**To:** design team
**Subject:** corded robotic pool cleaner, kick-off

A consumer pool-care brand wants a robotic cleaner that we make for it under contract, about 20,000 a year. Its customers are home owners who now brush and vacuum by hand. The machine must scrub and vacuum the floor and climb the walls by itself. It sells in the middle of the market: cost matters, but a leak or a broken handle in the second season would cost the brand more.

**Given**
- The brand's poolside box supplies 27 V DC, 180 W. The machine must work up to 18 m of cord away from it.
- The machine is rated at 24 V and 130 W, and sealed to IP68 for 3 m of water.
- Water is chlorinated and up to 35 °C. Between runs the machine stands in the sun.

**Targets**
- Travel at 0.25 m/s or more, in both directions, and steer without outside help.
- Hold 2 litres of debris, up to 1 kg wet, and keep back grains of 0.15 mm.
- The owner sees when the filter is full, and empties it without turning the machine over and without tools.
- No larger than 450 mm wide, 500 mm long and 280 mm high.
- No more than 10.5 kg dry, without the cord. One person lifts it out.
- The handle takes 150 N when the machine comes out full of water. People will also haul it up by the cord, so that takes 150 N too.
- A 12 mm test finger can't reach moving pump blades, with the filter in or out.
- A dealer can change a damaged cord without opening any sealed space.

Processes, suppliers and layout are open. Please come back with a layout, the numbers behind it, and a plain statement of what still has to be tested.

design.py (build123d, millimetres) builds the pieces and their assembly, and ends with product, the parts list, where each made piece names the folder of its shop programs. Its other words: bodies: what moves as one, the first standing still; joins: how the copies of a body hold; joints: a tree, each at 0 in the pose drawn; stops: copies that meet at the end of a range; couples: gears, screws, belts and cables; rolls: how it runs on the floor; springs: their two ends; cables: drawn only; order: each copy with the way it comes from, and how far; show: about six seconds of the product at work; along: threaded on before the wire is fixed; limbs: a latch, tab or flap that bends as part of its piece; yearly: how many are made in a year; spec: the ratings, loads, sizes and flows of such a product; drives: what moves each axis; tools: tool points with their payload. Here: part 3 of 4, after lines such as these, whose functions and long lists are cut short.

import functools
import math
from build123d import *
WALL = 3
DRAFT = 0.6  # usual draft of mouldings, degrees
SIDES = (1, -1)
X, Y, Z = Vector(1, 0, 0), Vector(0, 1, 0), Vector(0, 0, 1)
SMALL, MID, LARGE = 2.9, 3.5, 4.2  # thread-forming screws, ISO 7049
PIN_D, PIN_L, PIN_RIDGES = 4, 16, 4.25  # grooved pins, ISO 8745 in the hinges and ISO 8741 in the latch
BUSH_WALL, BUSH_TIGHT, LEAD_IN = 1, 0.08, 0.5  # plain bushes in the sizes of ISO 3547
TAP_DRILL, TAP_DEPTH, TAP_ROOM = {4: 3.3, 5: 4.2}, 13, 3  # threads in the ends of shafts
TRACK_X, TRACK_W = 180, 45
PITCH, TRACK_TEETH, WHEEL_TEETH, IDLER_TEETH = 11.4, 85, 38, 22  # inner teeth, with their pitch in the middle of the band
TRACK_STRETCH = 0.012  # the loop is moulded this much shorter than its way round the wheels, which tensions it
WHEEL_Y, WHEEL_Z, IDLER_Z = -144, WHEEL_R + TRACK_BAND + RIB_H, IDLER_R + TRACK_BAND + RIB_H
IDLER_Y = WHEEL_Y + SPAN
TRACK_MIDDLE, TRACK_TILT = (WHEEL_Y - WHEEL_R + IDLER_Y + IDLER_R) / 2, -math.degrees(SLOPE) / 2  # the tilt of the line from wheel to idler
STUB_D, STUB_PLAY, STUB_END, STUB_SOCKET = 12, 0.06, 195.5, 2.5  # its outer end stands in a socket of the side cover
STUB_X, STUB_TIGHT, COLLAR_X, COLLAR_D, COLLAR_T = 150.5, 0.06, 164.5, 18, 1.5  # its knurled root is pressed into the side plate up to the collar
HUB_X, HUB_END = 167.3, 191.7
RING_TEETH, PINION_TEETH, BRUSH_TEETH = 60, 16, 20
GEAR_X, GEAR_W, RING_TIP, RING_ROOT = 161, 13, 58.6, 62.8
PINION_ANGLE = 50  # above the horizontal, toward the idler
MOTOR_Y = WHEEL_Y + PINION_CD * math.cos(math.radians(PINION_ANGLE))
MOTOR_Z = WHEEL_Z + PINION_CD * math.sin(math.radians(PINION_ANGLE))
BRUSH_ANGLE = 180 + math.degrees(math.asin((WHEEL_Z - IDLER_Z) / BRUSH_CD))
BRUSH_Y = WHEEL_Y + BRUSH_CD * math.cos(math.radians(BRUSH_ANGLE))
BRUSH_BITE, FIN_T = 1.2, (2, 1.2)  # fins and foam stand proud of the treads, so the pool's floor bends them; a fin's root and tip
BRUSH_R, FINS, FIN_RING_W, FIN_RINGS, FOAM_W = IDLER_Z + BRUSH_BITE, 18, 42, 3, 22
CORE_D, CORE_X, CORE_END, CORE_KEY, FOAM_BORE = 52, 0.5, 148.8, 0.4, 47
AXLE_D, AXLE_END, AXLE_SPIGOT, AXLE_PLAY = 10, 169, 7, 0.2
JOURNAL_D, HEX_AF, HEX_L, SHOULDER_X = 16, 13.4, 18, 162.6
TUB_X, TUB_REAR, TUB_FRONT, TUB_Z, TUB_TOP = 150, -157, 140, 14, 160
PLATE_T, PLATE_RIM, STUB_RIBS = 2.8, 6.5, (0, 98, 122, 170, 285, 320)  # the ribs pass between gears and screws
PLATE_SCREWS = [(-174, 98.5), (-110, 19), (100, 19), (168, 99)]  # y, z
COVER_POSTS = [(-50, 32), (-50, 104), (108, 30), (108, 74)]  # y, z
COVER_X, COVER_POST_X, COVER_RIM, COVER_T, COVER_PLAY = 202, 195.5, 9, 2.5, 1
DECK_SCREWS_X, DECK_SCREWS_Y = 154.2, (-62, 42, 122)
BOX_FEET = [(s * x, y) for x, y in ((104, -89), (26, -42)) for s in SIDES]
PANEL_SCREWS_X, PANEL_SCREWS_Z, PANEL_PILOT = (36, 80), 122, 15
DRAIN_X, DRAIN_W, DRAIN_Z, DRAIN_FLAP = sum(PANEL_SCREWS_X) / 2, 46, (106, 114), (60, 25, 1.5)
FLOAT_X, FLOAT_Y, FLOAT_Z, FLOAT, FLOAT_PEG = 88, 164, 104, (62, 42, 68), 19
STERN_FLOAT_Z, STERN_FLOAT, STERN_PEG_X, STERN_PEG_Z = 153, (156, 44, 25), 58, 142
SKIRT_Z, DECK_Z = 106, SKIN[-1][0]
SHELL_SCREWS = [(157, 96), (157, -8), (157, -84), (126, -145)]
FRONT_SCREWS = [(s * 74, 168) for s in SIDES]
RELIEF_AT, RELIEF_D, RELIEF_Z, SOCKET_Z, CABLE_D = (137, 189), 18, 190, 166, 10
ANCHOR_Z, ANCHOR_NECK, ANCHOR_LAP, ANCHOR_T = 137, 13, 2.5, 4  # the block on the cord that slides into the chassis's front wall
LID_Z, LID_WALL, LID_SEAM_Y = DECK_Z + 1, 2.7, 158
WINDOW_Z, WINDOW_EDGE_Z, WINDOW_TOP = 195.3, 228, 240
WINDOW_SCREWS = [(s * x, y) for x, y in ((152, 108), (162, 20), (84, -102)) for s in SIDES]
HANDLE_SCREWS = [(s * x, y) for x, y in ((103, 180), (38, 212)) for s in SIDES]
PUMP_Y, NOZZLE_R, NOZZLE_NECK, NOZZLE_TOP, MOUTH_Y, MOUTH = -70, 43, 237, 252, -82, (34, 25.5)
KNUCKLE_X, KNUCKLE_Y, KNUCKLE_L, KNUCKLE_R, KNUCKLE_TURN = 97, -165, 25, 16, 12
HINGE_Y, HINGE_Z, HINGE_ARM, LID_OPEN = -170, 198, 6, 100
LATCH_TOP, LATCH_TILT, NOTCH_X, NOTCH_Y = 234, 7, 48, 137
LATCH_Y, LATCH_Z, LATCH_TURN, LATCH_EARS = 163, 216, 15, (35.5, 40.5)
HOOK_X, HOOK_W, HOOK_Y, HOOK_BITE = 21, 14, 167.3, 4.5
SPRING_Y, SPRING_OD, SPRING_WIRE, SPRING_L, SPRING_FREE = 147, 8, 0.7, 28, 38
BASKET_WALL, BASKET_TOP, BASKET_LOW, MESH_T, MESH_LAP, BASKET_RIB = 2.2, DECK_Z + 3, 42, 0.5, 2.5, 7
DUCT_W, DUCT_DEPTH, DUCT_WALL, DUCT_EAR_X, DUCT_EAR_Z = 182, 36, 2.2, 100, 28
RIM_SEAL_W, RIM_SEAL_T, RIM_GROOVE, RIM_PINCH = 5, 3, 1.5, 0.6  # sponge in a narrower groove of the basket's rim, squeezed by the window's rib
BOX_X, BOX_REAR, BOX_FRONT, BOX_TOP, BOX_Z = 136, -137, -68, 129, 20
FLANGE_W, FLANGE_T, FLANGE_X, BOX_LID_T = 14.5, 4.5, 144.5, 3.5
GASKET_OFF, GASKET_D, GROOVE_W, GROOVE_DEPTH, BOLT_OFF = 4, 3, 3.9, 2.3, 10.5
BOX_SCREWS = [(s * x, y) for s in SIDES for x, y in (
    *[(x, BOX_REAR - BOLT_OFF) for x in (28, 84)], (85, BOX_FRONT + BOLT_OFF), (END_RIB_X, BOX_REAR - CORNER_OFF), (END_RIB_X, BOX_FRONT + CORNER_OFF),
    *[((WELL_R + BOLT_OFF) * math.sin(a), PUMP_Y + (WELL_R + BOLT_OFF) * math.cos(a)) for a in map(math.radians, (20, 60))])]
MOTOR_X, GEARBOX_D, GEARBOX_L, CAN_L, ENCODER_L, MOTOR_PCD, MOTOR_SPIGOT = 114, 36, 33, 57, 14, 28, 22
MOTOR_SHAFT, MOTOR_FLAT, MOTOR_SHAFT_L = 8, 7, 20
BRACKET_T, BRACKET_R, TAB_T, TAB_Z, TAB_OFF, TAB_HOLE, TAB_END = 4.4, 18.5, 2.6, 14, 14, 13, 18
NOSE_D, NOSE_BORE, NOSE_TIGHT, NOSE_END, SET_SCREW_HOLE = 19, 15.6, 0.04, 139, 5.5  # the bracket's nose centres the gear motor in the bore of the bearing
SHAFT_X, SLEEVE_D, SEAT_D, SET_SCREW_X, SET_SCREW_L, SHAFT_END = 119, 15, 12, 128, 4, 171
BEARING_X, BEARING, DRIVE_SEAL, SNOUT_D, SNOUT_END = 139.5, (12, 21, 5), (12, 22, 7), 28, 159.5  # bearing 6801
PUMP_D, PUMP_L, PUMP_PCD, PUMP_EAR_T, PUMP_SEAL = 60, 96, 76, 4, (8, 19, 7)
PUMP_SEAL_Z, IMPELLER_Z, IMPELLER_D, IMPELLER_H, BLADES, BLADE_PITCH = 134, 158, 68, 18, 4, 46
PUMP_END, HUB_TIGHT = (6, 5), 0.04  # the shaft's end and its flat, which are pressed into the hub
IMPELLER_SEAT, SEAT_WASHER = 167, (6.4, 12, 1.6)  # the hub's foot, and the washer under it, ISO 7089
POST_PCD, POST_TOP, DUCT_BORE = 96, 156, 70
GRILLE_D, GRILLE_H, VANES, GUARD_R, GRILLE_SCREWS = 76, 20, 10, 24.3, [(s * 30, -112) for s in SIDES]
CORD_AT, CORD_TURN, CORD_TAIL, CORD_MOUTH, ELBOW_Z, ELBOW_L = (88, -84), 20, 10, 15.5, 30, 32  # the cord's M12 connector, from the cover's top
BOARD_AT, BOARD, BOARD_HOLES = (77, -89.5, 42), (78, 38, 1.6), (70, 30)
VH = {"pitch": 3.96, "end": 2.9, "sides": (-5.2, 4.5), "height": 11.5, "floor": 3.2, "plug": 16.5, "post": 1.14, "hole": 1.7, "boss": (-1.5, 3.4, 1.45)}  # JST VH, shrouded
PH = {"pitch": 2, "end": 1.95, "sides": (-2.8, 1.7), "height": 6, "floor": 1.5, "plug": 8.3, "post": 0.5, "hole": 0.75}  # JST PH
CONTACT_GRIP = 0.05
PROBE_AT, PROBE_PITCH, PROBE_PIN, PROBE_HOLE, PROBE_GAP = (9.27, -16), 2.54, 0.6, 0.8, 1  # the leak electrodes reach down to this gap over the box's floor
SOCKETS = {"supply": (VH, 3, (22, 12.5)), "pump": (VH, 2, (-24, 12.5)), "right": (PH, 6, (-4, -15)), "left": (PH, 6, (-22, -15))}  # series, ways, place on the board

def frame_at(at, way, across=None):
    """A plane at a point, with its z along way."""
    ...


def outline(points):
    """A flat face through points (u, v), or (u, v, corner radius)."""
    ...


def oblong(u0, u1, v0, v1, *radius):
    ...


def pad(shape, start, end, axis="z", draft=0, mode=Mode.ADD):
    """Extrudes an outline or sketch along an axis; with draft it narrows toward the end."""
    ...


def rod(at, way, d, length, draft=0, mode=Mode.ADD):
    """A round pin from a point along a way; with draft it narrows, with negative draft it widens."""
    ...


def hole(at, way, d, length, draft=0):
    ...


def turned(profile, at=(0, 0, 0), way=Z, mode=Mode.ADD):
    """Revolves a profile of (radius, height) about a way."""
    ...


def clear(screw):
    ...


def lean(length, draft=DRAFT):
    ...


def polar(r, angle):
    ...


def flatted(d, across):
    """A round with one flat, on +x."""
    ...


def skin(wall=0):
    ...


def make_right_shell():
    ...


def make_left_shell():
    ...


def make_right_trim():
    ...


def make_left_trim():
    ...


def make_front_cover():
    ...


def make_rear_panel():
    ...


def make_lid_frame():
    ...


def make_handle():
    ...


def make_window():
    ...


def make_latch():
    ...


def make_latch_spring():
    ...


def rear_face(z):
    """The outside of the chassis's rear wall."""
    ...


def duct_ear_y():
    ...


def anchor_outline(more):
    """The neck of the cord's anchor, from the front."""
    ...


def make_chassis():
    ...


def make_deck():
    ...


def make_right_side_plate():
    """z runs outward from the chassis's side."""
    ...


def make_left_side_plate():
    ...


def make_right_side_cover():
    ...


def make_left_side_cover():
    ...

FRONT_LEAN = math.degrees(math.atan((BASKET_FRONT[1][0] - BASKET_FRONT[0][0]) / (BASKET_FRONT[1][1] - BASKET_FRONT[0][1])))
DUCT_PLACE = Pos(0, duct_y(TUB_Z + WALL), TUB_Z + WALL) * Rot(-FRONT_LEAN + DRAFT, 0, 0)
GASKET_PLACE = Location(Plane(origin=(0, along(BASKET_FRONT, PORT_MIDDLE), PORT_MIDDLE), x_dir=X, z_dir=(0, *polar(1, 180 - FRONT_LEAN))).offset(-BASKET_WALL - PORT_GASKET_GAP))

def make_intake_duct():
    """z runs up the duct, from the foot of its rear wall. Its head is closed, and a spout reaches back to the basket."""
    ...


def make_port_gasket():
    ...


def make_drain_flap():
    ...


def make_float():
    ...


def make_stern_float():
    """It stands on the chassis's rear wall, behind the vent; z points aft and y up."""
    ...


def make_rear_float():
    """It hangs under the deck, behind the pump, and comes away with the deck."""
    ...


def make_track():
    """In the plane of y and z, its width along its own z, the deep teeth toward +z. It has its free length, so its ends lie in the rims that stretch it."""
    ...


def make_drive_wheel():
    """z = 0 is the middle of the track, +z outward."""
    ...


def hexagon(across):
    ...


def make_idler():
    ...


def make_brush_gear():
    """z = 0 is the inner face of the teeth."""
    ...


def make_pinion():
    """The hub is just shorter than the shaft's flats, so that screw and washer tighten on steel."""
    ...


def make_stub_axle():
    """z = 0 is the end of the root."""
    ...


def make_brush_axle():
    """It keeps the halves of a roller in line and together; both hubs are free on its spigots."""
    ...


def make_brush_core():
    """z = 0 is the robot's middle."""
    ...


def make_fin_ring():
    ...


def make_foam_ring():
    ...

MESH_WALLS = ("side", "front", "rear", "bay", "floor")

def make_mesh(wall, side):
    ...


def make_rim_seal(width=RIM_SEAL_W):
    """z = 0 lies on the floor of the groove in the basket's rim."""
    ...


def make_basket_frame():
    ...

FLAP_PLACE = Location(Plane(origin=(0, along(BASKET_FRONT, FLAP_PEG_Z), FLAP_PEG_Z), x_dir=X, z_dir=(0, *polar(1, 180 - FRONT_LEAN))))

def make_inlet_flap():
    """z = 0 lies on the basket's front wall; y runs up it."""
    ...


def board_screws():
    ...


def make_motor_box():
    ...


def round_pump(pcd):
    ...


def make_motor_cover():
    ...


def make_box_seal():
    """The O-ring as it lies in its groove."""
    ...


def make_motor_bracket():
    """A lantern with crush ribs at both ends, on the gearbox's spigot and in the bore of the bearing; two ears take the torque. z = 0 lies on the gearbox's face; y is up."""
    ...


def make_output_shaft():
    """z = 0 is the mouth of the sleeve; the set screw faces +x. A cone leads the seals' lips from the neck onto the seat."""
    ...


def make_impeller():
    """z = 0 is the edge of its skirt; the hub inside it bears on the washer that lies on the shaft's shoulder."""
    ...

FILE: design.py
def make_pump_duct():
    """z = 0 stands on the posts of the motor cover."""
    r, h = DUCT_BORE / 2, DECK_Z - POST_TOP - 0.3
    with BuildPart() as duct:
        turned([(r + 6, 0), (r + 7, 0), (r + 7, WALL), (r + 3.2, WALL, 2), (r + 2.5, h - 0.6), (r + 2, h), (r - 0.2, h), (r + 0.4, 0, 5)])
        with BuildSketch():
            with PolarLocations(POST_PCD / 2, 4, 45):
                add(outline([(-7.5, -7), (5, -5, 3), (5, 5, 3), (-7.5, 7)]))
                Circle(clear(MID) / 2, mode=Mode.SUBTRACT)
        extrude(amount=WALL)
    return duct.part


def make_outlet_grille():
    """z = 0 lies on the deck."""
    r = GRILLE_D / 2
    with BuildPart() as vane:
        pad(oblong(5.5, r - 1, -0.8, 0.8), 1, GRILLE_H - 1, draft=DRAFT)
    with BuildPart() as grille:
        foot = WINDOW_Z - DECK_Z - 0.5  # the nozzle's throat closes on it
        turned([(r - 2.6, 0), (NOZZLE_R, 0), (NOZZLE_R, foot), (r + 0.2, foot), (r - 0.2, GRILLE_H), (r - 2.2, GRILLE_H)])
        turned([(GUARD_R - 0.9, 1), (GUARD_R + 0.9, 1), (GUARD_R + 0.8, 7), (GUARD_R - 0.8, 7)])  # keeps fingers from the impeller
        turned([(4.6, 1), (6.8, 1), (6.5, GRILLE_H, 3), (0, GRILLE_H), (0, GRILLE_H - 2), (4.3, GRILLE_H - 2)])
        with PolarLocations(0, VANES):
            add(vane.part)
        for x, y in GRILLE_SCREWS:
            out = Vector(x, y - PUMP_Y)
            with BuildSketch(Plane(origin=out, x_dir=out, z_dir=Z)):
                add(outline([(r - out.length, -7), (4.5, -4.5, 3), (4.5, 4.5, 3), (r - out.length, 7)]))
                Circle(clear(SMALL) / 2, mode=Mode.SUBTRACT)
            extrude(amount=2)
    return grille.part


def posts(series, ways):
    return GridLocations(series["pitch"], 0, ways, 1)


def key_boss(series, ways):
    """The place of the boss that keys a header to the board, beside its first post."""
    u, v, _ = series["boss"]
    return Locations((u - (ways - 1) * series["pitch"] / 2, v))


def make_control_board():
    w, d, t = BOARD
    with BuildPart() as board:
        pad(oblong(-w / 2, w / 2, -d / 2, d / 2, 2), 0, t)
        with GridLocations(*BOARD_HOLES, 2, 2):
            Cylinder(1.6, 4 * t, mode=Mode.SUBTRACT)
        for series, ways, place in SOCKETS.values():
            with Locations(place), posts(series, ways):
                Cylinder(series["hole"] / 2, 4 * t, mode=Mode.SUBTRACT)
            if "boss" in series:
                with Locations(place), key_boss(series, ways):
                    Cylinder(series["boss"][2] / 2, 4 * t, mode=Mode.SUBTRACT)
        with Locations(PROBE_AT), GridLocations(PROBE_PITCH, 0, 2, 1):
            Cylinder(PROBE_HOLE / 2, 4 * t, mode=Mode.SUBTRACT)
    return board.part


# ---------------------------------------------------------------- bought parts

def make_gearbox():
    with BuildPart() as box:
        rod((0, 0, 0), -Z, GEARBOX_D, GEARBOX_L)
        chamfer(box.edges().filter_by(GeomType.CIRCLE), 0.4)
        rod((0, 0, 0), Z, MOTOR_SPIGOT, 2.5)
        with PolarLocations(MOTOR_PCD / 2, 4):
            Cylinder(1.5, 14, mode=Mode.SUBTRACT)
        Cylinder(MOTOR_SHAFT / 2 + 0.1, 14, mode=Mode.SUBTRACT)
    return box.part


LEAD_Z = -GEARBOX_L - CAN_L - ENCODER_L / 2


def make_drive_motor():
    """Can and encoder cap; the six leads leave the cap between +x and +y."""
    with BuildPart() as motor:
        rod((0, 0, -GEARBOX_L), -Z, GEARBOX_D - 0.2, CAN_L)
        fillet(motor.edges().group_by(Axis.Z)[0], 1)
        rod((0, 0, -GEARBOX_L - CAN_L), -Z, 0.9 * GEARBOX_D, ENCODER_L)
        with Locations(Plane(origin=(0, 0, LEAD_Z), z_dir=(1, 1, 0))):
            Cylinder(3, 0.45 * GEARBOX_D + 1, align=(Align.CENTER, Align.CENTER, Align.MIN))
    return motor.part


def make_gearbox_shaft():
    with BuildPart() as shaft:
        rod((0, 0, -7), Z, MOTOR_SHAFT, 12)
        pad(flatted(MOTOR_SHAFT, MOTOR_FLAT), 5, MOTOR_SHAFT_L)
    return shaft.part


PUMP_LEAD_Z = -48


def make_pump_motor():
    """z = 0 is the face of the cap; it is turned so that its ears lie on the diagonals."""
    with BuildPart() as motor:
        turned([(0, 2), (MOTOR_SPIGOT / 2, 2), (MOTOR_SPIGOT / 2, 0), (PUMP_D / 2 + 2, 0), (PUMP_D / 2 + 2, -PUMP_EAR_T), (PUMP_D / 2, -PUMP_EAR_T),
                (PUMP_D / 2, -PUMP_L, 4), (12, -PUMP_L), (12, -PUMP_L - 6, 2), (0, -PUMP_L - 6)])
        with BuildSketch(Plane.XY.offset(-PUMP_EAR_T)):
            with PolarLocations(0, 2, 45, 180):
                SlotCenterToCenter(PUMP_PCD, 9)
            with PolarLocations(PUMP_PCD / 2, 4, 45):
                Circle(clear(MID) / 2, mode=Mode.SUBTRACT)
        extrude(amount=PUMP_EAR_T)
        rod((0, 0, PUMP_LEAD_Z), X, 8, PUMP_D / 2 + 1.5)  # grommet of the leads
        hole((0, 0, 2), -Z, PUMP_SEAL[0] + 0.1, PUMP_L)
    return motor.part


def make_pump_shaft():
    """It ends flush with the impeller's hub, so that the screw tightens on steel."""
    shoulder, end = IMPELLER_SEAT - SEAT_WASHER[2] - BOX_TOP, IMPELLER_Z - BOX_TOP + IMPELLER_H
    with BuildPart() as shaft:
        turned([(0, 2 - PUMP_L), (4, 2 - PUMP_L), (4, shoulder - 1), (3.7, shoulder), (0, shoulder)])
        pad(flatted(*PUMP_END), shoulder, end)
        hole((0, 0, end), -Z, 3, 10)
    return shaft.part


def make_shaft_seal(d, od, w):
    """The air side with the second lip lies on z = 0, the main lip and its spring face +z; the room between the lips is full of grease."""
    r, h = d / 2, (od - d) / 2
    ring = [(0.93, 0), (1, 0.1), (1, 0.9), (0.93, 1), (0.76, 1), (0.72, 0.95), (0.72, 0.28)]
    lip = [(0.3, 0.28), (0.25, 0.42), (0.3, 0.56), (0.3, 0.76), (0.36, 0.8), (0.36, 0.88), (0.3, 0.95), (0.23, 0.95), (0, 0.72),
           (0.17, 0.36), (0.17, 0.26), (0, 0.08), (0.03, 0), (0.22, 0)]
    with BuildPart() as seal:
        turned([(r + a * h, b * w) for a, b in ring] + [(r + a * w, b * w) for a, b in lip])
    return seal.part


def make_ring(bore, outside, width):
    with BuildPart() as ring:
        rod((0, 0, 0), Z, outside, width)
        hole((0, 0, 0), Z, bore, width)
    return ring.part


def make_bush(bore):
    """Flanged plain bush, 12 long, with its flange on z = 0."""
    r, out = bore / 2, bore / 2 + BUSH_WALL + BUSH_TIGHT / 2
    with BuildPart() as bush:
        turned([(r, -11), (out - 0.45, -11), (out, -10.2), (out, 0), (r + 4, 0), (r + 4, 1), (r + 0.3, 1), (r, 0.7)])
    return bush.part


def make_screw(d, length, head, height, tip):
    """Pan head screw with a cross recess."""
    with BuildPart() as screw:
        turned([(0, -length), (tip[0] / 2, -length), (d / 2, tip[1] - length), (d / 2, 0), (head / 2, 0), (head / 2, height, 0.5 * height), (0, height)])
        with BuildSketch(Plane.XY.offset(height)):
            Rectangle(0.5 * head, 0.12 * head)
            Rectangle(0.12 * head, 0.5 * head)
        extrude(amount=-0.55 * height, mode=Mode.SUBTRACT)
    return screw.part


def make_tapping_screw(d, length):
    return make_screw(d, length, round(1.9 * d, 1), 0.83 * d, (0.2 * d, 0.8 * d))


def make_machine_screw(d, length):
    return make_screw(d, length, *{3: (5.6, 2.4), 4: (8, 3.1), 5: (9.5, 3.7)}[d], (0.76 * d, 0.12 * d))


def make_set_screw():
    with BuildPart() as screw:
        turned([(0, -SET_SCREW_L), (1.55, -SET_SCREW_L), (2, 0.5 - SET_SCREW_L), (2, 0), (0, 0)])
        pad(hexagon(2), 0, -2, mode=Mode.SUBTRACT)
    return screw.part


def make_pin(highest, lowest):
    """Three grooves, each between two ridges, in the half next to z = 0; they run out from highest to lowest."""
    r, step = PIN_D / 2, math.copysign(0.4, lowest - highest)
    with BuildPart() as ridges:
        turned([(0, highest), (r - 0.1, highest), (PIN_RIDGES / 2, highest + step), (r - 0.03, lowest), (0, lowest)])
        pad(oblong(1, PIN_D, -0.7, 0.7), 0, PIN_L, mode=Mode.INTERSECT)
    with BuildPart() as groove:
        pad([(r - 0.6, highest - 2 * step), (PIN_D, highest - 2 * step), (PIN_D, lowest), (r + 0.05, lowest)], -0.25, 0.25, "y")
    with BuildPart() as pin:
        turned([(0, 0), (r - 0.4, 0), (r, 0.4), (r, PIN_L - 0.4), (r - 0.4, PIN_L), (0, PIN_L)])
        with PolarLocations(0, 3):
            add(ridges.part)
            add(groove.part, mode=Mode.SUBTRACT)
    return pin.part


def cord_contacts(d, start, end, mode):
    for angle in (45, 135, 225):
        rod((*polar(2.7, angle), start), Z, d, end - start, mode=mode)


def make_cord_inlet():
    """M12 power connector with pins, IEC 61076-2-111; z = 0 is the outside of the wall."""
    with BuildPart() as inlet:
        pad(hexagon(19), 1, 5.5)
        turned([(0, -CORD_TAIL), (7.3, -CORD_TAIL), (8, 0.7 - CORD_TAIL), (8, 5), (6, 5), (6, CORD_MOUTH - 0.5), (5.5, CORD_MOUTH),
                (4.3, CORD_MOUTH), (4.3, 6.5), (0, 6.5)])
        cord_contacts(1.5, 6, CORD_MOUTH - 2.5, Mode.ADD)
    return inlet.part


def make_cord_nut():
    with BuildPart() as nut:
        pad(hexagon(19), -BOX_LID_T, -BOX_LID_T - 4)
        hole((0, 0, 0), -Z, 16, CORD_TAIL)
    return nut.part


def make_cord_elbow():
    """The angled socket that is moulded on the cord, as it sits on the inlet; the cord leaves toward +x."""
    with BuildPart() as elbow:
        turned([(0, 7), (4.2, 7), (4.2, CORD_MOUTH), (5.8, CORD_MOUTH), (5.8, CORD_MOUTH + 2), (4.5, CORD_MOUTH + 2), (4.5, CORD_MOUTH + 5), (7.5, CORD_MOUTH + 5),
                (7.5, ELBOW_Z + 7.5, 4), (0, ELBOW_Z + 7.5)])
        rod((0, 0, ELBOW_Z), X, 14, ELBOW_L, 1)
        hole((ELBOW_L, 0, ELBOW_Z), -X, CABLE_D, 8)
        cord_contacts(1.5, 7, CORD_MOUTH - 1, Mode.SUBTRACT)
    return elbow.part


def make_cord_coupling():
    with BuildPart() as ring:
        turned([(6, 7), (8.5, 7), (8.5, CORD_MOUTH + 4.5), (4.7, CORD_MOUTH + 4.5), (4.7, CORD_MOUTH + 2), (6, CORD_MOUTH + 2)])
        pad(hexagon(16), 7, CORD_MOUTH + 5, mode=Mode.INTERSECT)
    return ring.part


def socket_plan(series, ways, inset):
    half, (near, far) = (ways - 1) * series["pitch"] / 2 + series["end"] - inset, series["sides"]
    return oblong(-half, half, near + inset, far - inset)


def make_socket(series, ways):
    """Shrouded header with a key slot; z = 0 lies on the board."""
    with BuildPart() as header:
        pad(socket_plan(series, ways, 0), 0, series["height"])
        pad(socket_plan(series, ways, 0.6), series["floor"], series["height"], mode=Mode.SUBTRACT)
        pad(oblong(-1.5, 1.5, 0, series["sides"][1]), series["floor"], series["height"], mode=Mode.SUBTRACT)
        with BuildSketch(Plane.XY.offset(-3.2)), posts(series, ways):
            Rectangle(series["post"], series["post"])
        extrude(amount=series["height"] + 2.6)
        if "boss" in series:
            with key_boss(series, ways):
                Cylinder(series["boss"][2] / 2 - 0.05, 3)
    return header.part


def make_plug(series, ways):
    with BuildPart() as housing:
        pad(socket_plan(series, ways, 0.6), series["floor"], series["plug"])
        pad(oblong(-1.4, 1.4, 0, series["sides"][1]), series["floor"] + 1, series["plug"])
        with BuildSketch(Plane.XY.offset(series["floor"])), posts(series, ways):
            Rectangle(series["post"] - CONTACT_GRIP, series["post"] - CONTACT_GRIP)
        extrude(amount=series["height"] - series["floor"], mode=Mode.SUBTRACT)
        with BuildSketch(Plane.XY.offset(series["plug"])), posts(series, ways):  # the leads run down to their crimps
            Rectangle(0.7 * series["pitch"], 0.7 * series["pitch"])
        extrude(amount=series["height"] - series["plug"], mode=Mode.SUBTRACT)
    return housing.part


def make_leak_probe():
    """A two-way pin header that hangs under the board; z = 0 lies on the board's underside."""
    with BuildPart() as header:
        pad(oblong(-PROBE_PITCH, PROBE_PITCH, -PROBE_PITCH / 2, PROBE_PITCH / 2), 0, -PROBE_PITCH)
        with BuildSketch(Plane.XY.offset(3)), GridLocations(PROBE_PITCH, 0, 2, 1):
            Circle(PROBE_PIN / 2)
        extrude(amount=BOX_Z + WALL + PROBE_GAP - BOARD_AT[2] - 3)
    return header.part


ANCHOR_Y = (TUB_FRONT - 2.9, TUB_FRONT + 0.5)  # the inner faces of its cheeks


def make_cord_anchor():
    """The block that is moulded on the cord: its neck fills the notch in the chassis's front wall, its cheeks take a pull or a push, and the deck shuts it in."""
    inside, outside = ANCHOR_Y
    with BuildPart() as block:
        pad(anchor_outline(ANCHOR_LAP), inside - ANCHOR_T, inside, "y")
        pad(anchor_outline(ANCHOR_LAP), outside, outside + ANCHOR_T, "y")
        chamfer(block.edges().filter_by(GeomType.LINE).filter_by(lambda edge: edge.length > 2 * ANCHOR_T and edge.center().Z < TUB_TOP - 1), 0.5)
        pad(anchor_outline(-0.1), inside, outside, "y")
        hole((RELIEF_AT[0], inside - ANCHOR_T, ANCHOR_Z), Y, CABLE_D, 4 * ANCHOR_T)
    return block.part


RELIEF_PATH = [(0, -2.5, -25), (-1, 3, -2), (3, 13, 21)]  # the cable's way through the relief


def make_cable_relief():
    """The bend relief, which slides on the cord and takes no pull; z = 0 lies on the socket."""
    with BuildLine() as way:
        ThreePointArc(*RELIEF_PATH)
    path, r, foot = way.edge(), RELIEF_D / 2, RELIEF_Z - SOCKET_Z
    with BuildPart() as collar:
        turned([(0, -foot), (r + 2.4, -foot), (r + 2, 3, 2), (0, 3)])
        add(Pos(-Vector(*RELIEF_AT, RELIEF_Z)) * skin(), mode=Mode.SUBTRACT)
    with BuildPart() as relief:
        with BuildSketch(Plane(origin=path @ 0.5, z_dir=path % 0.5)):
            Circle(7)
        sweep(path=path.trim(0.5, 1))
        for f, d in ((0.68, 17), (0.8, 16.5), (0.94, 17.5)):
            with Locations(Plane(origin=path @ f, z_dir=path % f)):
                Cylinder(d / 2, 3.4)
        turned([(0, -foot - 3), (r - 1, -foot - 3), (r + 0.6, -foot - 0.6), (r + 0.6, -foot), (r + 0.2, -foot), (r + 0.2, 0), (0, 0)])  # with a barb under the socket
        add(collar.part)
        with BuildSketch(Plane(origin=path @ 0, z_dir=path % 0)):
            Circle(CABLE_D / 2)
        sweep(path=path, mode=Mode.SUBTRACT)
        hole(path @ 0.02, -(path % 0), CABLE_D + 0.2, 6, -8)
    return relief.part


# ---------------------------------------------------------------- assembly

# It is drawn unloaded, on its unbent fins and foam; its weight and the jet bend them by BRUSH_BITE, until the treads bear
STAND = Pos(0, 0, BRUSH_BITE)


def at(point, way=Z, across=None):
    return STAND * Location(frame_at(point, way, across))


def axial(side, x, y, z, angle=0):
    """On an axis across the robot: own z points outward, own x at an angle from +y toward +z."""
    return at((side * x, y, z), X * side, (0, *polar(1, angle)))


def in_mesh(direction, teeth, near):
    """The angle of a gear that meshes with the wheel's ring in that direction."""
    angle, step = direction - (direction - WHEEL_TURN) * RING_TEETH / teeth, 360 / teeth
    return angle + step * round((near - angle) / step)


WHEEL_TURN, IDLER_TURN = TRACK_TILT + 180, TRACK_TILT + 180 / IDLER_TEETH
PINION_TURN, GEAR_TURN = in_mesh(PINION_ANGLE, PINION_TEETH, 90), in_mesh(BRUSH_ANGLE, BRUSH_TEETH, 0)
ROLLERS = ((BRUSH_Y, GEAR_TURN), (IDLER_Y, IDLER_TURN))  # rear, front
SET_SCREW_WAY = Vector(0, *polar(1, PINION_TURN))
COVER_TOP, CORD_WAY = BOX_TOP + BOX_LID_T, Vector(polar(1, CORD_TURN))


def on_motor(side, x, angle=0):
    return axial(side, x, MOTOR_Y, MOTOR_Z, angle)


def on_board(name, shift=0, height=0):
    u, v = SOCKETS[name][2]
    return Vector(BOARD_AT) + Vector(u + shift, v, BOARD[2] + height)


def on_drain(side):
    return Pos(side * DRAIN_X, 0, 0) * on_stern(PANEL_SCREWS_Z)


def on_wheel(side, x, angle=0):
    return axial(side, x, WHEEL_Y, WHEEL_Z, angle)


def track_place(side):
    """The left track is the right one, turned over about the line through the middles of its two bends."""
    bend = Vector(TRACK_MIDDLE, 0) + Vector(WHEEL_Y - TRACK_MIDDLE, WHEEL_Z) / (1 + TRACK_STRETCH)
    return axial(side, TRACK_X, bend.X, bend.Y, TRACK_TILT) * Location(bend, TRACK_TILT).inverse()


def on_stern(z):
    return at((0, rear_face(z), z), (0, *polar(1, 180 - DRAFT)))


if __name__ == "__main__":
    track, wheel, idler, brush_gear, pinion = make_track(), make_drive_wheel(), make_idler(), make_brush_gear(), make_pinion()
    core, fin_ring, foam_ring, axle, stub = make_brush_core(), make_fin_ring(), make_foam_ring(), make_brush_axle(), make_stub_axle()
    gearbox, drive_motor, gearbox_shaft, bracket, output_shaft = make_gearbox(), make_drive_motor(), make_gearbox_shaft(), make_motor_bracket(), make_output_shaft()
    drive_seal, pump_seal, wheel_bush, brush_bush = make_shaft_seal(*DRIVE_SEAL), make_shaft_seal(*PUMP_SEAL), make_bush(STUB_D), make_bush(JOURNAL_D)
    inner_ring, outer_ring, washer = make_ring(BEARING[0], 14.9, BEARING[2]), make_ring(15.3, *BEARING[1:]), make_ring(4.3, 12, 1)
    drain_flap, foam_block, set_screw = make_drain_flap(), make_float(), make_set_screw()
    hinge_pin, latch_pin = make_pin(0.4, PIN_L / 2), make_pin(PIN_L / 2, 0.4)
    short_small, small = make_tapping_screw(SMALL, 9.5), make_tapping_screw(SMALL, 13)
    mid, long_mid, large = make_tapping_screw(MID, 13), make_tapping_screw(MID, 16), make_tapping_screw(LARGE, 16)
    m3, m4, m5 = make_machine_screw(3, 10), make_machine_screw(4, 12), make_machine_screw(5, 12)
    inlet = at((*CORD_AT, COVER_TOP), Z, CORD_WAY)

    axle_ends = [(s, AXLE_END + WALL + AXLE_PLAY, y) for y, _ in ROLLERS for s in SIDES]

    assembly = Compound(children=[
        STAND * make_chassis(),  # Chassis-1
        STAND * make_deck(),  # Deck-1
        STAND * make_right_shell(),  # Right shell-1
        STAND * make_left_shell(),  # Left shell-1
        STAND * make_rear_panel(),  # Rear panel-1
        STAND * make_front_cover(),  # Front cover-1
        STAND * make_right_trim(),  # Right trim-1
        STAND * make_left_trim(),  # Left trim-1
        STAND * make_handle(),  # Handle-1
        STAND * make_lid_frame(),  # Lid frame-1
        STAND * make_window(),  # Window-1
        STAND * make_latch(),  # Latch-1
        at((0, SPRING_Y, WINDOW_Z + LID_WALL)) * make_latch_spring(),  # Latch spring-1
        *[axial(s, NOTCH_X - 13, LATCH_Y, LATCH_Z) * latch_pin for s in SIDES],  # Latch pin
        *[axial(-s, -KNUCKLE_X - PIN_L / 2, HINGE_Y, HINGE_Z) * hinge_pin for s in SIDES],  # Hinge pin
        *[at((x, y, WINDOW_Z), -Z) * small for x, y in WINDOW_SCREWS],  # Window screw
        *[at((x, y, DECK_Z + 0.3), -Z) * long_mid for x, y in HANDLE_SCREWS],  # Handle screw
        *[at((s * x, y, DECK_Z)) * mid for s in SIDES for x, y in SHELL_SCREWS],  # Shell screw
        *[at((x, y, DECK_Z)) * mid for x, y in FRONT_SCREWS],  # Front screw
        *[at((s * DECK_SCREWS_X, y, TUB_TOP + WALL)) * mid for s in SIDES for y in DECK_SCREWS_Y],  # Deck screw
        *[at((s * x, TUB_REAR + 2.4 + lean(TUB_TOP - PANEL_SCREWS_Z, 0.5), PANEL_SCREWS_Z), Y) * long_mid for s in SIDES for x in PANEL_SCREWS_X],  # Panel screw
        *[on_drain(s) * drain_flap for s in SIDES],  # Drain flap
        *[at((s * FLOAT_X, FLOAT_Y, FLOAT_Z)) * foam_block for s in SIDES],  # Float
        STAND * make_rear_float(),  # Rear float-1
        on_stern(STERN_FLOAT_Z) * make_stern_float(),  # Stern float-1
        STAND * DUCT_PLACE * make_intake_duct(),  # Intake duct-1
        STAND * GASKET_PLACE * make_port_gasket(),  # Port gasket-1
        *[at((s * DUCT_EAR_X, duct_ear_y(), DUCT_EAR_Z + 2.5)) * mid for s in SIDES],  # Intake screw
        STAND * make_basket_frame(),  # Basket frame-1
        STAND * make_mesh("side", 1),  # Right side mesh-1
        STAND * make_mesh("side", -1),  # Left side mesh-1
        STAND * make_mesh("front", 1),  # Right front mesh-1
        STAND * make_mesh("front", -1),  # Left front mesh-1
        STAND * make_mesh("rear", 1),  # Right rear mesh-1
        STAND * make_mesh("rear", -1),  # Left rear mesh-1
        STAND * make_mesh("bay", 1),  # Right bay mesh-1
        STAND * make_mesh("bay", -1),  # Left bay mesh-1
        STAND * make_mesh("floor", 1),  # Right floor mesh-1
        STAND * make_mesh("floor", -1),  # Left floor mesh-1
        STAND * FLAP_PLACE * make_inlet_flap(),  # Inlet flap-1
        at((0, 0, BASKET_TOP - RIM_GROOVE)) * make_rim_seal(),  # Rim seal-1
        at((0, PUMP_Y, DECK_Z)) * make_outlet_grille(),  # Outlet grille-1
        *[at((x, y, DECK_Z + 2)) * short_small for x, y in GRILLE_SCREWS],  # Grille screw
        at((*RELIEF_AT, RELIEF_Z)) * make_cable_relief(),  # Cable relief-1
        STAND * make_cord_anchor(),  # Cord anchor-1

        STAND * make_motor_box(),  # Motor box-1
        STAND * make_motor_cover(),  # Motor cover-1
        at((0, 0, BOX_TOP - GROOVE_DEPTH / 2)) * make_box_seal(),  # Box seal-1
        *[at((x, y, COVER_TOP)) * long_mid for x, y in BOX_SCREWS],  # Cover screw
        *[at((x, y, TUB_Z + WALL), -Z) * large for x, y in BOX_FEET],  # Foot screw
        at(BOARD_AT) * make_control_board(),  # Control board-1
        *[at((x, y, BOARD_AT[2] + BOARD[2])) * short_small for x, y in board_screws()],  # Board screw
        at(Vector(BOARD_AT) + Vector(PROBE_AT)) * make_leak_probe(),  # Leak probe-1
        at(on_board("supply")) * make_socket(VH, 3),  # Supply socket-1
        at(on_board("supply")) * make_plug(VH, 3),  # Supply plug-1
        at(on_board("pump")) * make_socket(VH, 2),  # Pump socket-1
        at(on_board("pump")) * make_plug(VH, 2),  # Pump plug-1
        *[at(on_board(side)) * make_socket(PH, 6) for side in ("right", "left")],  # Drive socket
        *[at(on_board(side)) * make_plug(PH, 6) for side in ("right", "left")],  # Drive plug
        inlet * make_cord_inlet(),  # Cord inlet-1
        inlet * make_ring(16, 19, 1),  # Inlet washer-1
        inlet * make_cord_nut(),  # Inlet nut-1
        inlet * make_cord_elbow(),  # Cord elbow-1
        inlet * make_cord_coupling(),  # Cord coupling-1
        *[on_motor(s, MOTOR_X, -45 - 45 * s) * gearbox for s in SIDES],  # Gearbox
        *[on_motor(s, MOTOR_X, -45 - 45 * s) * drive_motor for s in SIDES],  # Drive motor
        *[on_motor(s, MOTOR_X, PINION_TURN) * gearbox_shaft for s in SIDES],  # Gearbox shaft
        *[on_motor(s, MOTOR_X, 90 - 90 * s) * bracket for s in SIDES],  # Motor bracket
        *[on_motor(s, MOTOR_X + BRACKET_T, 90 * k) * Pos(MOTOR_PCD / 2, 0) * m3 for s in SIDES for k in range(4)],  # Gearbox screw
        *[at((s * (MOTOR_X + TAB_HOLE), MOTOR_Y + e * TAB_OFF, MOTOR_Z + TAB_Z + TAB_T)) * mid for s in SIDES for e in SIDES],  # Bracket screw
        *[on_motor(s, SHAFT_X, PINION_TURN) * output_shaft for s in SIDES],  # Output shaft
        *[at(Vector(s * SET_SCREW_X, MOTOR_Y, MOTOR_Z) + SET_SCREW_WAY * (MOTOR_FLAT - MOTOR_SHAFT / 2 + SET_SCREW_L), SET_SCREW_WAY) * set_screw for s in SIDES],  # Set screw
        *[on_motor(s, BEARING_X) * inner_ring for s in SIDES],  # Bearing inner ring
        *[on_motor(s, BEARING_X) * outer_ring for s in SIDES],  # Bearing outer ring
        *[on_motor(s, BEARING_X + BEARING[2] + 0.5 + k * DRIVE_SEAL[2]) * drive_seal for s in SIDES for k in range(2)],  # Drive seal
        at((0, PUMP_Y, BOX_TOP)) * make_pump_motor(),  # Pump motor-1
        at((0, PUMP_Y, BOX_TOP)) * make_pump_shaft(),  # Pump shaft-1
        *[at((x, y, BOX_TOP - PUMP_EAR_T), -Z) * mid for x, y in round_pump(PUMP_PCD)],  # Pump screw
        *[at((0, PUMP_Y, PUMP_SEAL_Z + k * PUMP_SEAL[2])) * pump_seal for k in range(2)],  # Pump seal
        at((0, PUMP_Y, IMPELLER_SEAT), -Z) * make_ring(*SEAT_WASHER),  # Seat washer-1
        at((0, PUMP_Y, IMPELLER_Z)) * make_impeller(),  # Impeller-1
        at((0, PUMP_Y, IMPELLER_Z + IMPELLER_H)) * make_ring(3.2, 9, 0.8),  # Impeller washer-1
        at((0, PUMP_Y, IMPELLER_Z + IMPELLER_H + 0.8)) * make_machine_screw(3, 8),  # Impeller screw-1
        at((0, PUMP_Y, POST_TOP)) * make_pump_duct(),  # Pump duct-1
        *[at((x, y, POST_TOP + WALL)) * mid for x, y in round_pump(POST_PCD)],  # Duct screw

        at((TUB_X, 0, 0), X) * make_right_side_plate(),  # Right side plate-1
        at((-TUB_X, 0, 0), X) * make_left_side_plate(),  # Left side plate-1
        *[axial(s, TUB_X + PLATE_T, y, z) * large for s in SIDES for y, z in PLATE_SCREWS],  # Plate screw
        at((COVER_X, 0, 0), X) * make_right_side_cover(),  # Right side cover-1
        at((-COVER_X, 0, 0), X) * make_left_side_cover(),  # Left side cover-1
        *[axial(s, COVER_POST_X + 2.5, y, z) * mid for s in SIDES for y, z in COVER_POSTS],  # Side screw
        *[track_place(s) * track for s in SIDES],  # Track
        *[on_wheel(s, TRACK_X, WHEEL_TURN) * wheel for s in SIDES],  # Drive wheel
        *[place * wheel_bush for s in SIDES for place in (on_wheel(s, HUB_END), on_wheel(-s, -HUB_X))],  # Wheel bush
        *[on_wheel(s, STUB_X) * stub for s in SIDES],  # Stub axle
        *[on_wheel(s, STUB_END + COVER_T) * m5 for s in SIDES],  # Cap screw
        *[on_motor(s, GEAR_X, PINION_TURN) * pinion for s in SIDES],  # Pinion
        *[on_motor(s, SHAFT_END) * washer for s in SIDES],  # Pinion washer
        *[on_motor(s, SHAFT_END + 1) * make_machine_screw(4, 10) for s in SIDES],  # Pinion screw
        *[axial(s, GEAR_X, BRUSH_Y, IDLER_Z, GEAR_TURN) * brush_gear for s in SIDES],  # Brush gear
        *[axial(s, TRACK_X, IDLER_Y, IDLER_Z, IDLER_TURN) * idler for s in SIDES],  # Idler
        *[axial(s, GEAR_X, y, IDLER_Z) * brush_bush for y, _ in ROLLERS for s in SIDES],  # Brush bush
        *[axial(1, 0, y, IDLER_Z) * axle for y, _ in ROLLERS],  # Brush axle
        *[axial(s, x, y, IDLER_Z) * washer for s, x, y in axle_ends],  # Axle washer
        *[axial(s, x + 1, y, IDLER_Z) * m4 for s, x, y in axle_ends],  # Axle screw
        *[axial(s, 0, y, IDLER_Z, turn) * core for y, turn in ROLLERS for s in SIDES],  # Brush core
        *[axial(s, CORE_X + (k + 0.5) * FIN_RING_W, y, IDLER_Z, (k + (s < 0)) * 180 / FINS) * fin_ring for y, _ in ROLLERS for s in SIDES for k in range(FIN_RINGS)],  # Fin ring
        *[axial(s, CORE_END - FOAM_W, y, IDLER_Z) * foam_ring for y, _ in ROLLERS for s in SIDES],  # Foam ring
    ])


# ---------------------------------------------------------------- product

def copies(name, *numbers):
    return [f"{name}-{n}" for n in numbers]


def every(name, count):
    return copies(name, *range(1, count + 1))


def made(folder, material, finish, **more):
    return {"folder": folder, "material": material, "finish": finish, **more}


def bought(name, material, finish, grams, **more):
    return {"bought": name, "material": material, "finish": finish, "grams": grams, **more}


def standard(size):
    return {"bought": size, "material": "stainless steel 316", "finish": "stainless steel"}


def locked(size):
    """A machine screw that turns or shakes."""
    return standard(f"{size} with locking patch")


def spot(*point):
    """A point of the robot as it stands."""
    return list(Vector(*point) + STAND.position)


def thread(d, pitch, start, end, male=False):
    return {"male": male, "d": d, "pitch": pitch, "from": list(start), "to": list(end)}


def put(names, way=None, travel=60, **more):
    return {"put": [names] if isinstance(names, str) else names, **({"from": list(way), "travel": travel} if way else {}), **more}


def group(name, *steps):
    return {"group": name, "steps": list(steps)}


BLUE, GREY, DARK, BLACK, SLATE = "#0b55b0 plastic", "#b4b8b6 plastic", "#4a4f57 plastic", "#1d1f21 plastic", "#666d72 plastic"
GEAR_MOTOR = "planetary gear motor 36 mm, 24 V, 150 rpm, 1 N m, 1 A, Hall encoder"
PUMP_MOTOR = "brushed DC pump motor 60 mm, 24 V 80 W, 2800 rpm, 0.22 N m, ball bearings, thermal cut-out 120 C, stainless shaft with hard-chromed seal land"
INLET = "circular power connector M12 T with pins and three leads, panel, front mount, 63 V, 12 A, IP68"
ELBOW = "angled cable socket M12 T, moulded on the cord, 63 V, 12 A, IP68"
NAMES = {1: "right", -1: "left"}
MESH = [f"{side} {wall} mesh" for wall in MESH_WALLS for side in ("Right", "Left")]
HEADERS, PLUGS = ([f"Supply {kind}-1", f"Pump {kind}-1", *every(f"Drive {kind}", 2)] for kind in ("socket", "plug"))
HALVES = [(f"{NAMES[s]} {end} brush", s, y, f"{hub}-{n}") for end, y, hub in (("rear", BRUSH_Y, "Brush gear"), ("front", IDLER_Y, "Idler"))
          for n, s in enumerate(SIDES, 1)]

pieces = {
    "Chassis": made("chassis", "ABS", BLACK),
    "Deck": made("deck", "ASA", DARK),
    "Right shell": made("right_shell", "ASA", GREY),
    "Left shell": made("left_shell", "ASA", GREY),
    "Rear panel": made("rear_panel", "ASA", GREY),
    "Front cover": made("front_cover", "ASA", BLACK),
    "Right trim": made("right_trim", "ASA", BLACK),
    "Left trim": made("left_trim", "ASA", BLACK),
    "Handle": made("handle", "ASA", BLUE),
    "Lid frame": made("lid_frame", "ASA", BLUE),
    "Window": made("window", "PC", "clear"),
    "Latch": made("latch", "ASA", BLUE),
    "Latch spring": made("latch_spring", "stainless steel 304", "stainless steel"),
    "Drain flap": made("drain_flap", "rubber EPDM", "black rubber", flexible=True),
    "Float": made("float", "foam", "white foam"),  # closed cells
    "Rear float": made("rear_float", "foam", "white foam"),
    "Stern float": made("stern_float", "foam", "#2a2c2e foam"),  # closed cells; dark, as it shows through the vent
    "Intake duct": made("intake_duct", "ABS", SLATE),
    "Port gasket": made("port_gasket", "foam", "black foam"),  # soft closed-cell EPDM sponge, self-adhesive
    "Basket frame": made("basket_frame", "PP", SLATE),
    **{name: made(name.lower().replace(" ", "_"), "fabric", "#c9d1d5 fabric") for name in MESH},  # double-layer polyester filter cloth, 100 micron, 0.5 thick
    "Inlet flap": made("inlet_flap", "rubber EPDM", "#666d72 rubber", flexible=True),
    "Rim seal": made("rim_seal", "foam", "black foam"),  # soft closed-cell EPDM sponge
    "Outlet grille": made("outlet_grille", "ASA", BLACK),
    "Motor box": made("motor_box", "PP-GF30", BLACK),
    "Motor cover": made("motor_cover", "PP-GF30", BLACK),
    "Control board": made("control_board", "FR4", "green"),
    "Motor bracket": made("motor_bracket", "PP-GF30", BLACK),
    "Output shaft": made("output_shaft", "stainless steel 316", "stainless steel", threads=[
        thread(4, 0.7, (0, 0, SHAFT_END - SHAFT_X), (0, 0, SHAFT_END - SHAFT_X - TAP_DEPTH)),
        thread(4, 0.7, (SLEEVE_D / 2, 0, SET_SCREW_X - SHAFT_X), (MOTOR_SHAFT / 2, 0, SET_SCREW_X - SHAFT_X))]),
    "Impeller": made("impeller", "PP-GF30", BLACK),
    "Pump duct": made("pump_duct", "ABS", BLACK),
    "Right side plate": made("right_side_plate", "ABS", DARK),
    "Left side plate": made("left_side_plate", "ABS", DARK),
    "Right side cover": made("right_side_cover", "ASA", GREY),
    "Left side cover": made("left_side_cover", "ASA", GREY),
    "Track": made("track", "TPU", "#25282a rubber"),  # 85 Shore A; stretched by 12 mm over the wheels, it pulls with about 54 N in each run
    "Drive wheel": made("drive_wheel", "PP-GF30", DARK),
    "Idler": made("idler", "acetal (POM)", DARK),
    "Pinion": made("pinion", "acetal (POM)", "white plastic"),
    "Brush gear": made("brush_gear", "acetal (POM)", "white plastic"),
    "Stub axle": made("stub_axle", "stainless steel 316", "stainless steel"),
    "Brush axle": made("brush_axle", "stainless steel 316", "stainless steel"),
    "Brush core": made("brush_core", "ABS", DARK),
    "Fin ring": made("fin_ring", "TPE", "#8d9496 rubber"),
    "Foam ring": made("foam_ring", "foam", "#737a7a foam"),  # open cells, which fill with water and grip tiles

    "Gearbox": bought(GEAR_MOTOR, "steel and zinc", "steel", 155, threads=[thread(3, 0.5, (*polar(MOTOR_PCD / 2, 90 * k), 0),
        (*polar(MOTOR_PCD / 2, 90 * k), -7)) for k in range(4)]),
    "Drive motor": bought(GEAR_MOTOR, "zinc steel", "grey zinc steel", 227),
    "Gearbox shaft": bought(GEAR_MOTOR, "steel C45", "steel", 11),
    "Pump motor": bought(PUMP_MOTOR, "zinc steel", "zinc steel", 1080),
    "Pump shaft": bought(PUMP_MOTOR, "stainless steel 316", "stainless steel", 50, threads=[thread(3, 0.5, (0, 0, IMPELLER_Z + IMPELLER_H - BOX_TOP),
        (0, 0, IMPELLER_Z + IMPELLER_H - BOX_TOP - 10))]),
    "Bearing inner ring": {"bought": "BEARING 6801"},
    "Bearing outer ring": {"bought": "BEARING 6801"},
    "Drive seal": bought("rotary shaft seal 12 x 22 x 7, type AS, nbr, stainless spring, packed with silicone grease", "rubber NBR", "black rubber", 4.5),
    "Pump seal": bought("rotary shaft seal 8 x 19 x 7, type AS, nbr, stainless spring, packed with silicone grease", "rubber NBR", "black rubber", 4),
    "Box seal": bought("O-ring 230 x 3, NBR 70", "rubber NBR", "black rubber", 7),
    "Wheel bush": bought("flanged plain bush 12 x 14 x 12, flange 20, plastic", "filled pbt with solid lubricant", "dark grey plastic", 0.9),
    "Brush bush": bought("flanged plain bush 16 x 18 x 12, flange 24, plastic", "filled pbt with solid lubricant", "dark grey plastic", 1.2),
    "Cord inlet": bought(INLET, "stainless steel 316", "stainless steel", 20, threads=[
        thread(16, 1.5, (0, 0, 1), (0, 0, -CORD_TAIL), True), thread(12, 1, (0, 0, CORD_MOUTH), (0, 0, 5.5), True)]),
    "Inlet washer": bought(INLET, "rubber NBR", "black rubber", 0.2),
    "Inlet nut": bought(INLET, "stainless steel 316", "stainless steel", 3.5, threads=[thread(16, 1.5, (0, 0, -BOX_LID_T), (0, 0, -BOX_LID_T - 4))]),
    "Cord elbow": bought(ELBOW, "TPU", "black plastic", 11),
    "Cord coupling": bought(ELBOW, "stainless steel 316", "stainless steel", 11, threads=[thread(12, 1, (0, 0, 7), (0, 0, CORD_MOUTH + 1.5))]),
    "Supply socket": bought("JST B3P-VH-FB-B shrouded header, 3 ways, 10 A", "pa6", "white plastic", 1.3),
    "Supply plug": bought("JST VHR-3N plug with crimp contacts, 10 A", "pa6", "white plastic", 1.4),
    "Pump socket": bought("JST B2P-VH-FB-B shrouded header, 2 ways, 10 A", "pa6", "white plastic", 0.9),
    "Pump plug": bought("JST VHR-2N plug with crimp contacts, 10 A", "pa6", "white plastic", 1),
    "Drive socket": bought("JST B6B-PH-K header, 6 ways, 2 A", "pa6", "white plastic", 0.3),
    "Drive plug": bought("JST PHR-6 plug with crimp contacts, 2 A", "pa6", "white plastic", 0.35),
    "Cable relief": bought("floating cord set 18 m, 2 x 1.5 + 0.34 mm2 in a foamed jacket, with swivel and bend relief grommet",
                           "rubber", "black rubber", 10),
    "Cord anchor": bought("strain relief block for a 13 mm slot, moulded on the cord", "PVC", "black plastic", 6),
    "Leak probe": bought("pin header 1 x 2, pitch 2.54, round pins 0.6 x 21, gold plated", "pa6", "black plastic", 0.15),
    "Hinge pin": bought("half-length taper grooved pin 4 x 16, A4, ISO 8745", "stainless steel 316", "stainless steel", 1.6),
    "Latch pin": bought("half-length reverse-taper grooved pin 4 x 16, A4, ISO 8741", "stainless steel 316", "stainless steel", 1.6),
    **{name: standard("TAPPING 2.9x9.5") for name in ("Grille screw", "Board screw")},
    "Window screw": standard("TAPPING 2.9x13"),
    **{f"{name} screw": standard("TAPPING 3.5x13") for name in ("Shell", "Front", "Deck", "Intake", "Bracket", "Pump", "Duct", "Side")},
    **{f"{name} screw": standard("TAPPING 3.5x16") for name in ("Handle", "Panel", "Cover")},
    **{f"{name} screw": standard("TAPPING 4.2x16") for name in ("Foot", "Plate")},
    "Gearbox screw": locked("ISO7045 M3x10"),
    "Impeller screw": locked("ISO7045 M3x8"),
    "Cap screw": locked("ISO7045 M5x12"),
    "Pinion screw": locked("ISO7045 M4x10"),
    "Axle screw": locked("ISO7045 M4x12"),
    "Set screw": locked("ISO4026 M4x4"),
    **{f"{name} washer": bought("large washer ISO7093 M4, 12 x 1, A4", "stainless steel 316", "stainless steel", 0.8) for name in ("Pinion", "Axle")},
    "Seat washer": standard("ISO7089 M6"),
    "Impeller washer": bought("large washer ISO7093 M3, 9 x 0.8, A4", "stainless steel 316", "stainless steel", 0.4),
}

bodies = {
    "frame": ["Chassis-1"],
    "lid": ["Lid frame-1", "Window-1", "Latch spring-1", *every("Window screw", len(WINDOW_SCREWS)), *every("Hinge pin", 2)],
    "latch": ["Latch-1", *every("Latch pin", 2)],
    "basket": ["Basket frame-1", "Inlet flap-1", "Rim seal-1", *[f"{name}-1" for name in MESH]],
    "impeller": ["Impeller-1", "Pump shaft-1", "Seat washer-1", "Impeller washer-1", "Impeller screw-1"],
}
joints = [
    {"name": "lid", "type": "hinge", "on": "frame", "moves": "lid", "at": spot(0, HINGE_Y, HINGE_Z), "axis": [1, 0, 0], "range": [0, LID_OPEN],
     "after": {"latch": LATCH_TURN}, "holds_by": "hand"},
    {"name": "latch", "type": "hinge", "on": "lid", "moves": "latch", "at": spot(0, LATCH_Y, LATCH_Z), "axis": [1, 0, 0], "range": [0, LATCH_TURN]},
    {"name": "basket", "type": "slide", "on": "frame", "moves": "basket", "at": spot(0, 0, DECK_Z), "axis": [0, 0, 1], "range": [0, 160],
     "after": {"latch": LATCH_TURN, "lid": LID_OPEN}, "comes_out": True, "holds_by": "hand"},
    {"name": "impeller", "type": "hinge", "on": "frame", "moves": "impeller", "at": spot(0, PUMP_Y, IMPELLER_Z), "axis": [0, 0, 1]},
]
joins = [
    *[[f"Hinge pin-{n}", "Lid frame-1", "press"] for n in (1, 2)],
    *[[f"Latch pin-{n}", "Latch-1", "press"] for n in (1, 2)],
    *[[f"{name}-1", "Basket frame-1", "overmould"] for name in MESH],
    ["Inlet flap-1", "Basket frame-1", "snap"],
    ["Rim seal-1", "Basket frame-1", "press"],  # pinched by its groove
    ["Cable relief-1", "Right shell-1", "snap"],
    *[[socket, "Control board-1", "solder"] for socket in [*HEADERS, "Leak probe-1"]],
    *[[plug, socket, "press"] for plug, socket in zip(PLUGS, HEADERS)],  # keyed plugs, held by their catches and contacts
    *[[f"Float-{n}", "Chassis-1", "press"] for n in (1, 2)],  # on pegs; no float has room to leave them while the deck is on
    ["Rear float-1", "Deck-1", "press"],
    ["Stern float-1", "Chassis-1", "press"],
    ["Impeller-1", "Pump shaft-1", "press"],
    ["Port gasket-1", "Intake duct-1", "glue"],
    *[[f"Pump seal-{n}", "Motor cover-1", "press"] for n in (1, 2)],
    *[[f"Drive seal-{n}", "Motor box-1", "press"] for n in range(1, 5)],
]
drives = [{"joint": "impeller", "by": ["Pump motor-1", "Pump shaft-1"], "rated": 0.22, "peak": 0.35, "speed": 2800 * 6}]  # the supply limits the peak
couples, drive_steps, gear_steps, track_steps = [], [], [], []
for n, s in enumerate(SIDES, 1):
    side, out, plate = NAMES[s], X * s, f"{NAMES[s].title()} side plate-1"
    bodies[f"{side} pinion"] = [f"{name}-{n}" for name in ("Pinion", "Output shaft", "Gearbox shaft", "Set screw", "Bearing inner ring", "Pinion washer", "Pinion screw")]
    bodies[f"{side} wheel"] = [f"Drive wheel-{n}", *copies("Wheel bush", 2 * n - 1, 2 * n)]
    joints += [{"name": f"{side} {name}", "type": "hinge", "on": "frame", "moves": f"{side} {name}", "at": spot(s * x, y, z), "axis": [-1, 0, 0]}
               for name, x, y, z in (("wheel", TRACK_X, WHEEL_Y, WHEEL_Z), ("pinion", GEAR_X, MOTOR_Y, MOTOR_Z))]
    joins += [[f"Gearbox-{n}", f"Motor bracket-{n}", "press"], [f"Motor bracket-{n}", "Motor box-1", "press"], [f"Bearing outer ring-{n}", "Motor box-1", "press"],
              [f"Bearing inner ring-{n}", f"Output shaft-{n}", "press"],  # a light push fit, j5; the seat is drawn at its nominal size
              *[[bush, f"Drive wheel-{n}", "press"] for bush in copies("Wheel bush", 2 * n - 1, 2 * n)],
              *[[copy, plate, "press"] for copy in [*copies("Brush bush", n, n + 2), f"Stub axle-{n}"]]]
    couples += [
        {"follows": f"{side} pinion", "drive": f"{side} wheel", "ratio": RING_TEETH / PINION_TEETH, "between": [f"Pinion-{n}", f"Drive wheel-{n}"]},
        {"follows": f"{side} rear brush", "drive": f"{side} wheel", "ratio": RING_TEETH / BRUSH_TEETH, "between": [f"Brush gear-{n}", f"Drive wheel-{n}"]},
        {"follows": f"{side} front brush", "drive": f"{side} wheel", "between": [f"Idler-{n}", f"Drive wheel-{n}"], "belt": f"Track-{n}"}]
    drives.append({"joint": f"{side} wheel", "by": [f"Gearbox-{n}", f"Gearbox shaft-{n}"], "rated": 3.3, "peak": 6.6, "speed": 240})
    drive_steps += [
        group(f"{side} drive", put([f"{name}-{n}" for name in ("Gearbox", "Drive motor", "Gearbox shaft")]), put(f"Motor bracket-{n}", out, 30),
              put(copies("Gearbox screw", *range(4 * n - 3, 4 * n + 1)), out, 25)),
        put(f"@{side} drive", path=[[s * (BOX_X - NOSE_END - 1), 0, 0], [0, 0, 60]]), put(copies("Bracket screw", 2 * n - 1, 2 * n), Z, 25),
        group(f"{side} shaft", put(f"Output shaft-{n}"), put([f"Bearing inner ring-{n}", f"Bearing outer ring-{n}"], out, 40)),
        put(f"@{side} shaft", out), put(f"Set screw-{n}", SET_SCREW_WAY, 25),  # the bearing, pressed home, places the shaft before its screw is set
        *[put(seal, out, 40) for seal in copies("Drive seal", 2 * n - 1, 2 * n)]]  # the room between a pair of seals is filled with grease
    gear_steps += [
        group(f"{side} plate", put(plate), put(copies("Brush bush", n, n + 2), out, 20), put(f"Stub axle-{n}", out, 20)),
        put(f"@{side} plate", out), put(copies("Plate screw", *range(4 * n - 3, 4 * n + 1)), out, 25),
        put(f"Pinion-{n}", out, 30), put(f"Pinion washer-{n}", out, 20), put(f"Pinion screw-{n}", out, 20)]
for n, (name, s, y, hub) in enumerate(HALVES, 1):
    rings = copies("Fin ring", *range(FIN_RINGS * (n - 1) + 1, FIN_RINGS * n + 1)) + [f"Foam ring-{n}"]
    # The axle is free in both hubs; it is counted with the left half
    bodies[name] = [hub, f"Brush core-{n}", *rings] + ([f"Brush axle-{n // 2}", *copies("Axle washer", n - 1, n), *copies("Axle screw", n - 1, n)] if s < 0 else [])
    joints.append({"name": name, "type": "hinge", "on": "frame", "moves": name, "at": spot(s * GEAR_X, y, IDLER_Z), "axis": [-1, 0, 0]})
    joins.append([hub, f"Brush core-{n}", "press"])  # a push fit: the hexagon carries the torque, and the axle's washer keeps the hub in
    joins += [[ring, f"Brush core-{n}", "press"] for ring in rings]  # stretched over the core's keys
    gear_steps += [group(name, put(f"Brush core-{n}"), *[put(ring, X * s, 160) for ring in rings]), put(f"@{name}", -Z, 110)]
    if s < 0:
        gear_steps += [put(hub, -X), put(f"Brush axle-{n // 2}", X, 380), put(HALVES[n - 2][3], X)]
        gear_steps += [put(f"Axle {part}-{k}", X * e, 20) for k, e in ((n, -1), (n - 1, 1)) for part in ("washer", "screw")]
for n, s in enumerate(SIDES, 1):
    side, out = NAMES[s], X * s
    track_steps += [
        group(f"{side} wheel", put(f"Drive wheel-{n}"), put(f"Wheel bush-{2 * n - 1}", out, 20), put(f"Wheel bush-{2 * n}", -out, 20)), put(f"@{side} wheel", out),
        put(f"Track-{n}", in_place="wound"),  # stretched on from the side
        put(f"{side.title()} side cover-1", out, 30), put(copies("Side screw", *range(4 * n - 3, 4 * n + 1)), out, 20), put(f"Cap screw-{n}", out, 20)]

order = [
    put("Chassis-1"), put(every("Drain flap", 2), -Y), put("Stern float-1", -Y), put("Rear panel-1", -Y), put(every("Panel screw", 4), Y, 25),
    group("intake", put("Intake duct-1"), put("Port gasket-1", -Y, 20)), put("@intake", Z, 160), put(every("Intake screw", 2), Z, 150),
    group("motor unit",
          put("Motor box-1"), group("board", put("Control board-1"), put(HEADERS, Z, 10), put("Leak probe-1", -Z, 10)), put("@board", Z, 100),
          put(every("Board screw", 4), Z, 100),
          put(PLUGS, Z, 100),  # the loops in their leads let the gear motors and the cover lie beside the box meanwhile
          *drive_steps, put("Box seal-1", Z, 20),
          group("motor cover", put("Motor cover-1"), put(["Pump motor-1", "Pump shaft-1"], -Z), put(every("Pump screw", 4), -Z, 20), put("Pump seal-1", Z, 50),
                put("Pump seal-2", Z, 50),
                put(["Cord inlet-1", "Inlet washer-1"], Z, 20), put("Inlet nut-1", -Z, 20)),
          put("@motor cover", Z, 120), put(every("Cover screw", len(BOX_SCREWS)), Z, 25),
          put("Seat washer-1", Z, 30), put("Impeller-1", Z, 30), put("Impeller washer-1", Z, 20), put("Impeller screw-1", Z, 20),
          put("Pump duct-1", Z, 40), put(every("Duct screw", 4), Z, 40)),
    put("@motor unit", Z, 180), put(every("Foot screw", 4), -Z, 25), put(["Cord elbow-1", "Cord coupling-1"], Z, 30), put("Cord anchor-1", Z, 40),
    *gear_steps,
    put(every("Float", 2), Z),
    group("deck", put("Deck-1"), put("Handle-1", Z), put(every("Handle screw", 4), -Z, 25),
          put("Outlet grille-1", Z, 30), put(every("Grille screw", 2), Z, 25), put("Rear float-1", -Z, 40)),
    put("@deck", Z), put(every("Deck screw", 6), Z, 50),
    put("Right shell-1", X, 100), put("Left shell-1", -X, 100), put(["Right trim-1", "Left trim-1"], Z, 40), put(every("Shell screw", 8), Z, 25),
    put("Front cover-1", Y, 120), put(every("Front screw", 2), Z, 25), put("Cable relief-1", Z),  # the cord already lies in the shell's slot and the cover's notch
    *track_steps,
    # The mesh panels lie in the mould, and the frame is shot round them
    group("basket", put("Basket frame-1"), *[put(f"{name}-1", Z, 170) for name in MESH], put("Inlet flap-1", (0, *polar(1, 180 - FRONT_LEAN)), 20),
          put("Rim seal-1", Z, 20)),
    put("@basket", Z, 180),
    group("lid", put("Window-1"), put("Latch spring-1", Z, 50), put("Latch-1", path=[[0, HOOK_BITE + 0.5, 0], [0, 0, 60]]),
          put("Latch pin-1", X, 80), put("Latch pin-2", -X, 80), put("Lid frame-1", Z, 70), put(every("Window screw", len(WINDOW_SCREWS)), -Z, 20)),
    put("@lid", Z, 80),  # the latch turns on its pins as the hooks ride over the deck's edge
    put("Hinge pin-1", X, 50), put("Hinge pin-2", -X, 50),
]


def cable(d, finish, *points):
    return {"d": d, "finish": finish, "through": [["frame", spot(*point), list(way)] for point, way in points]}


def plug_top(name, way=0):
    series = SOCKETS[name][0]
    return on_board(name, way * series["pitch"], series["plug"]), -Z


def crimp(name, way):
    series = SOCKETS[name][0]
    return on_board(name, way * series["pitch"], series["height"]), -Z
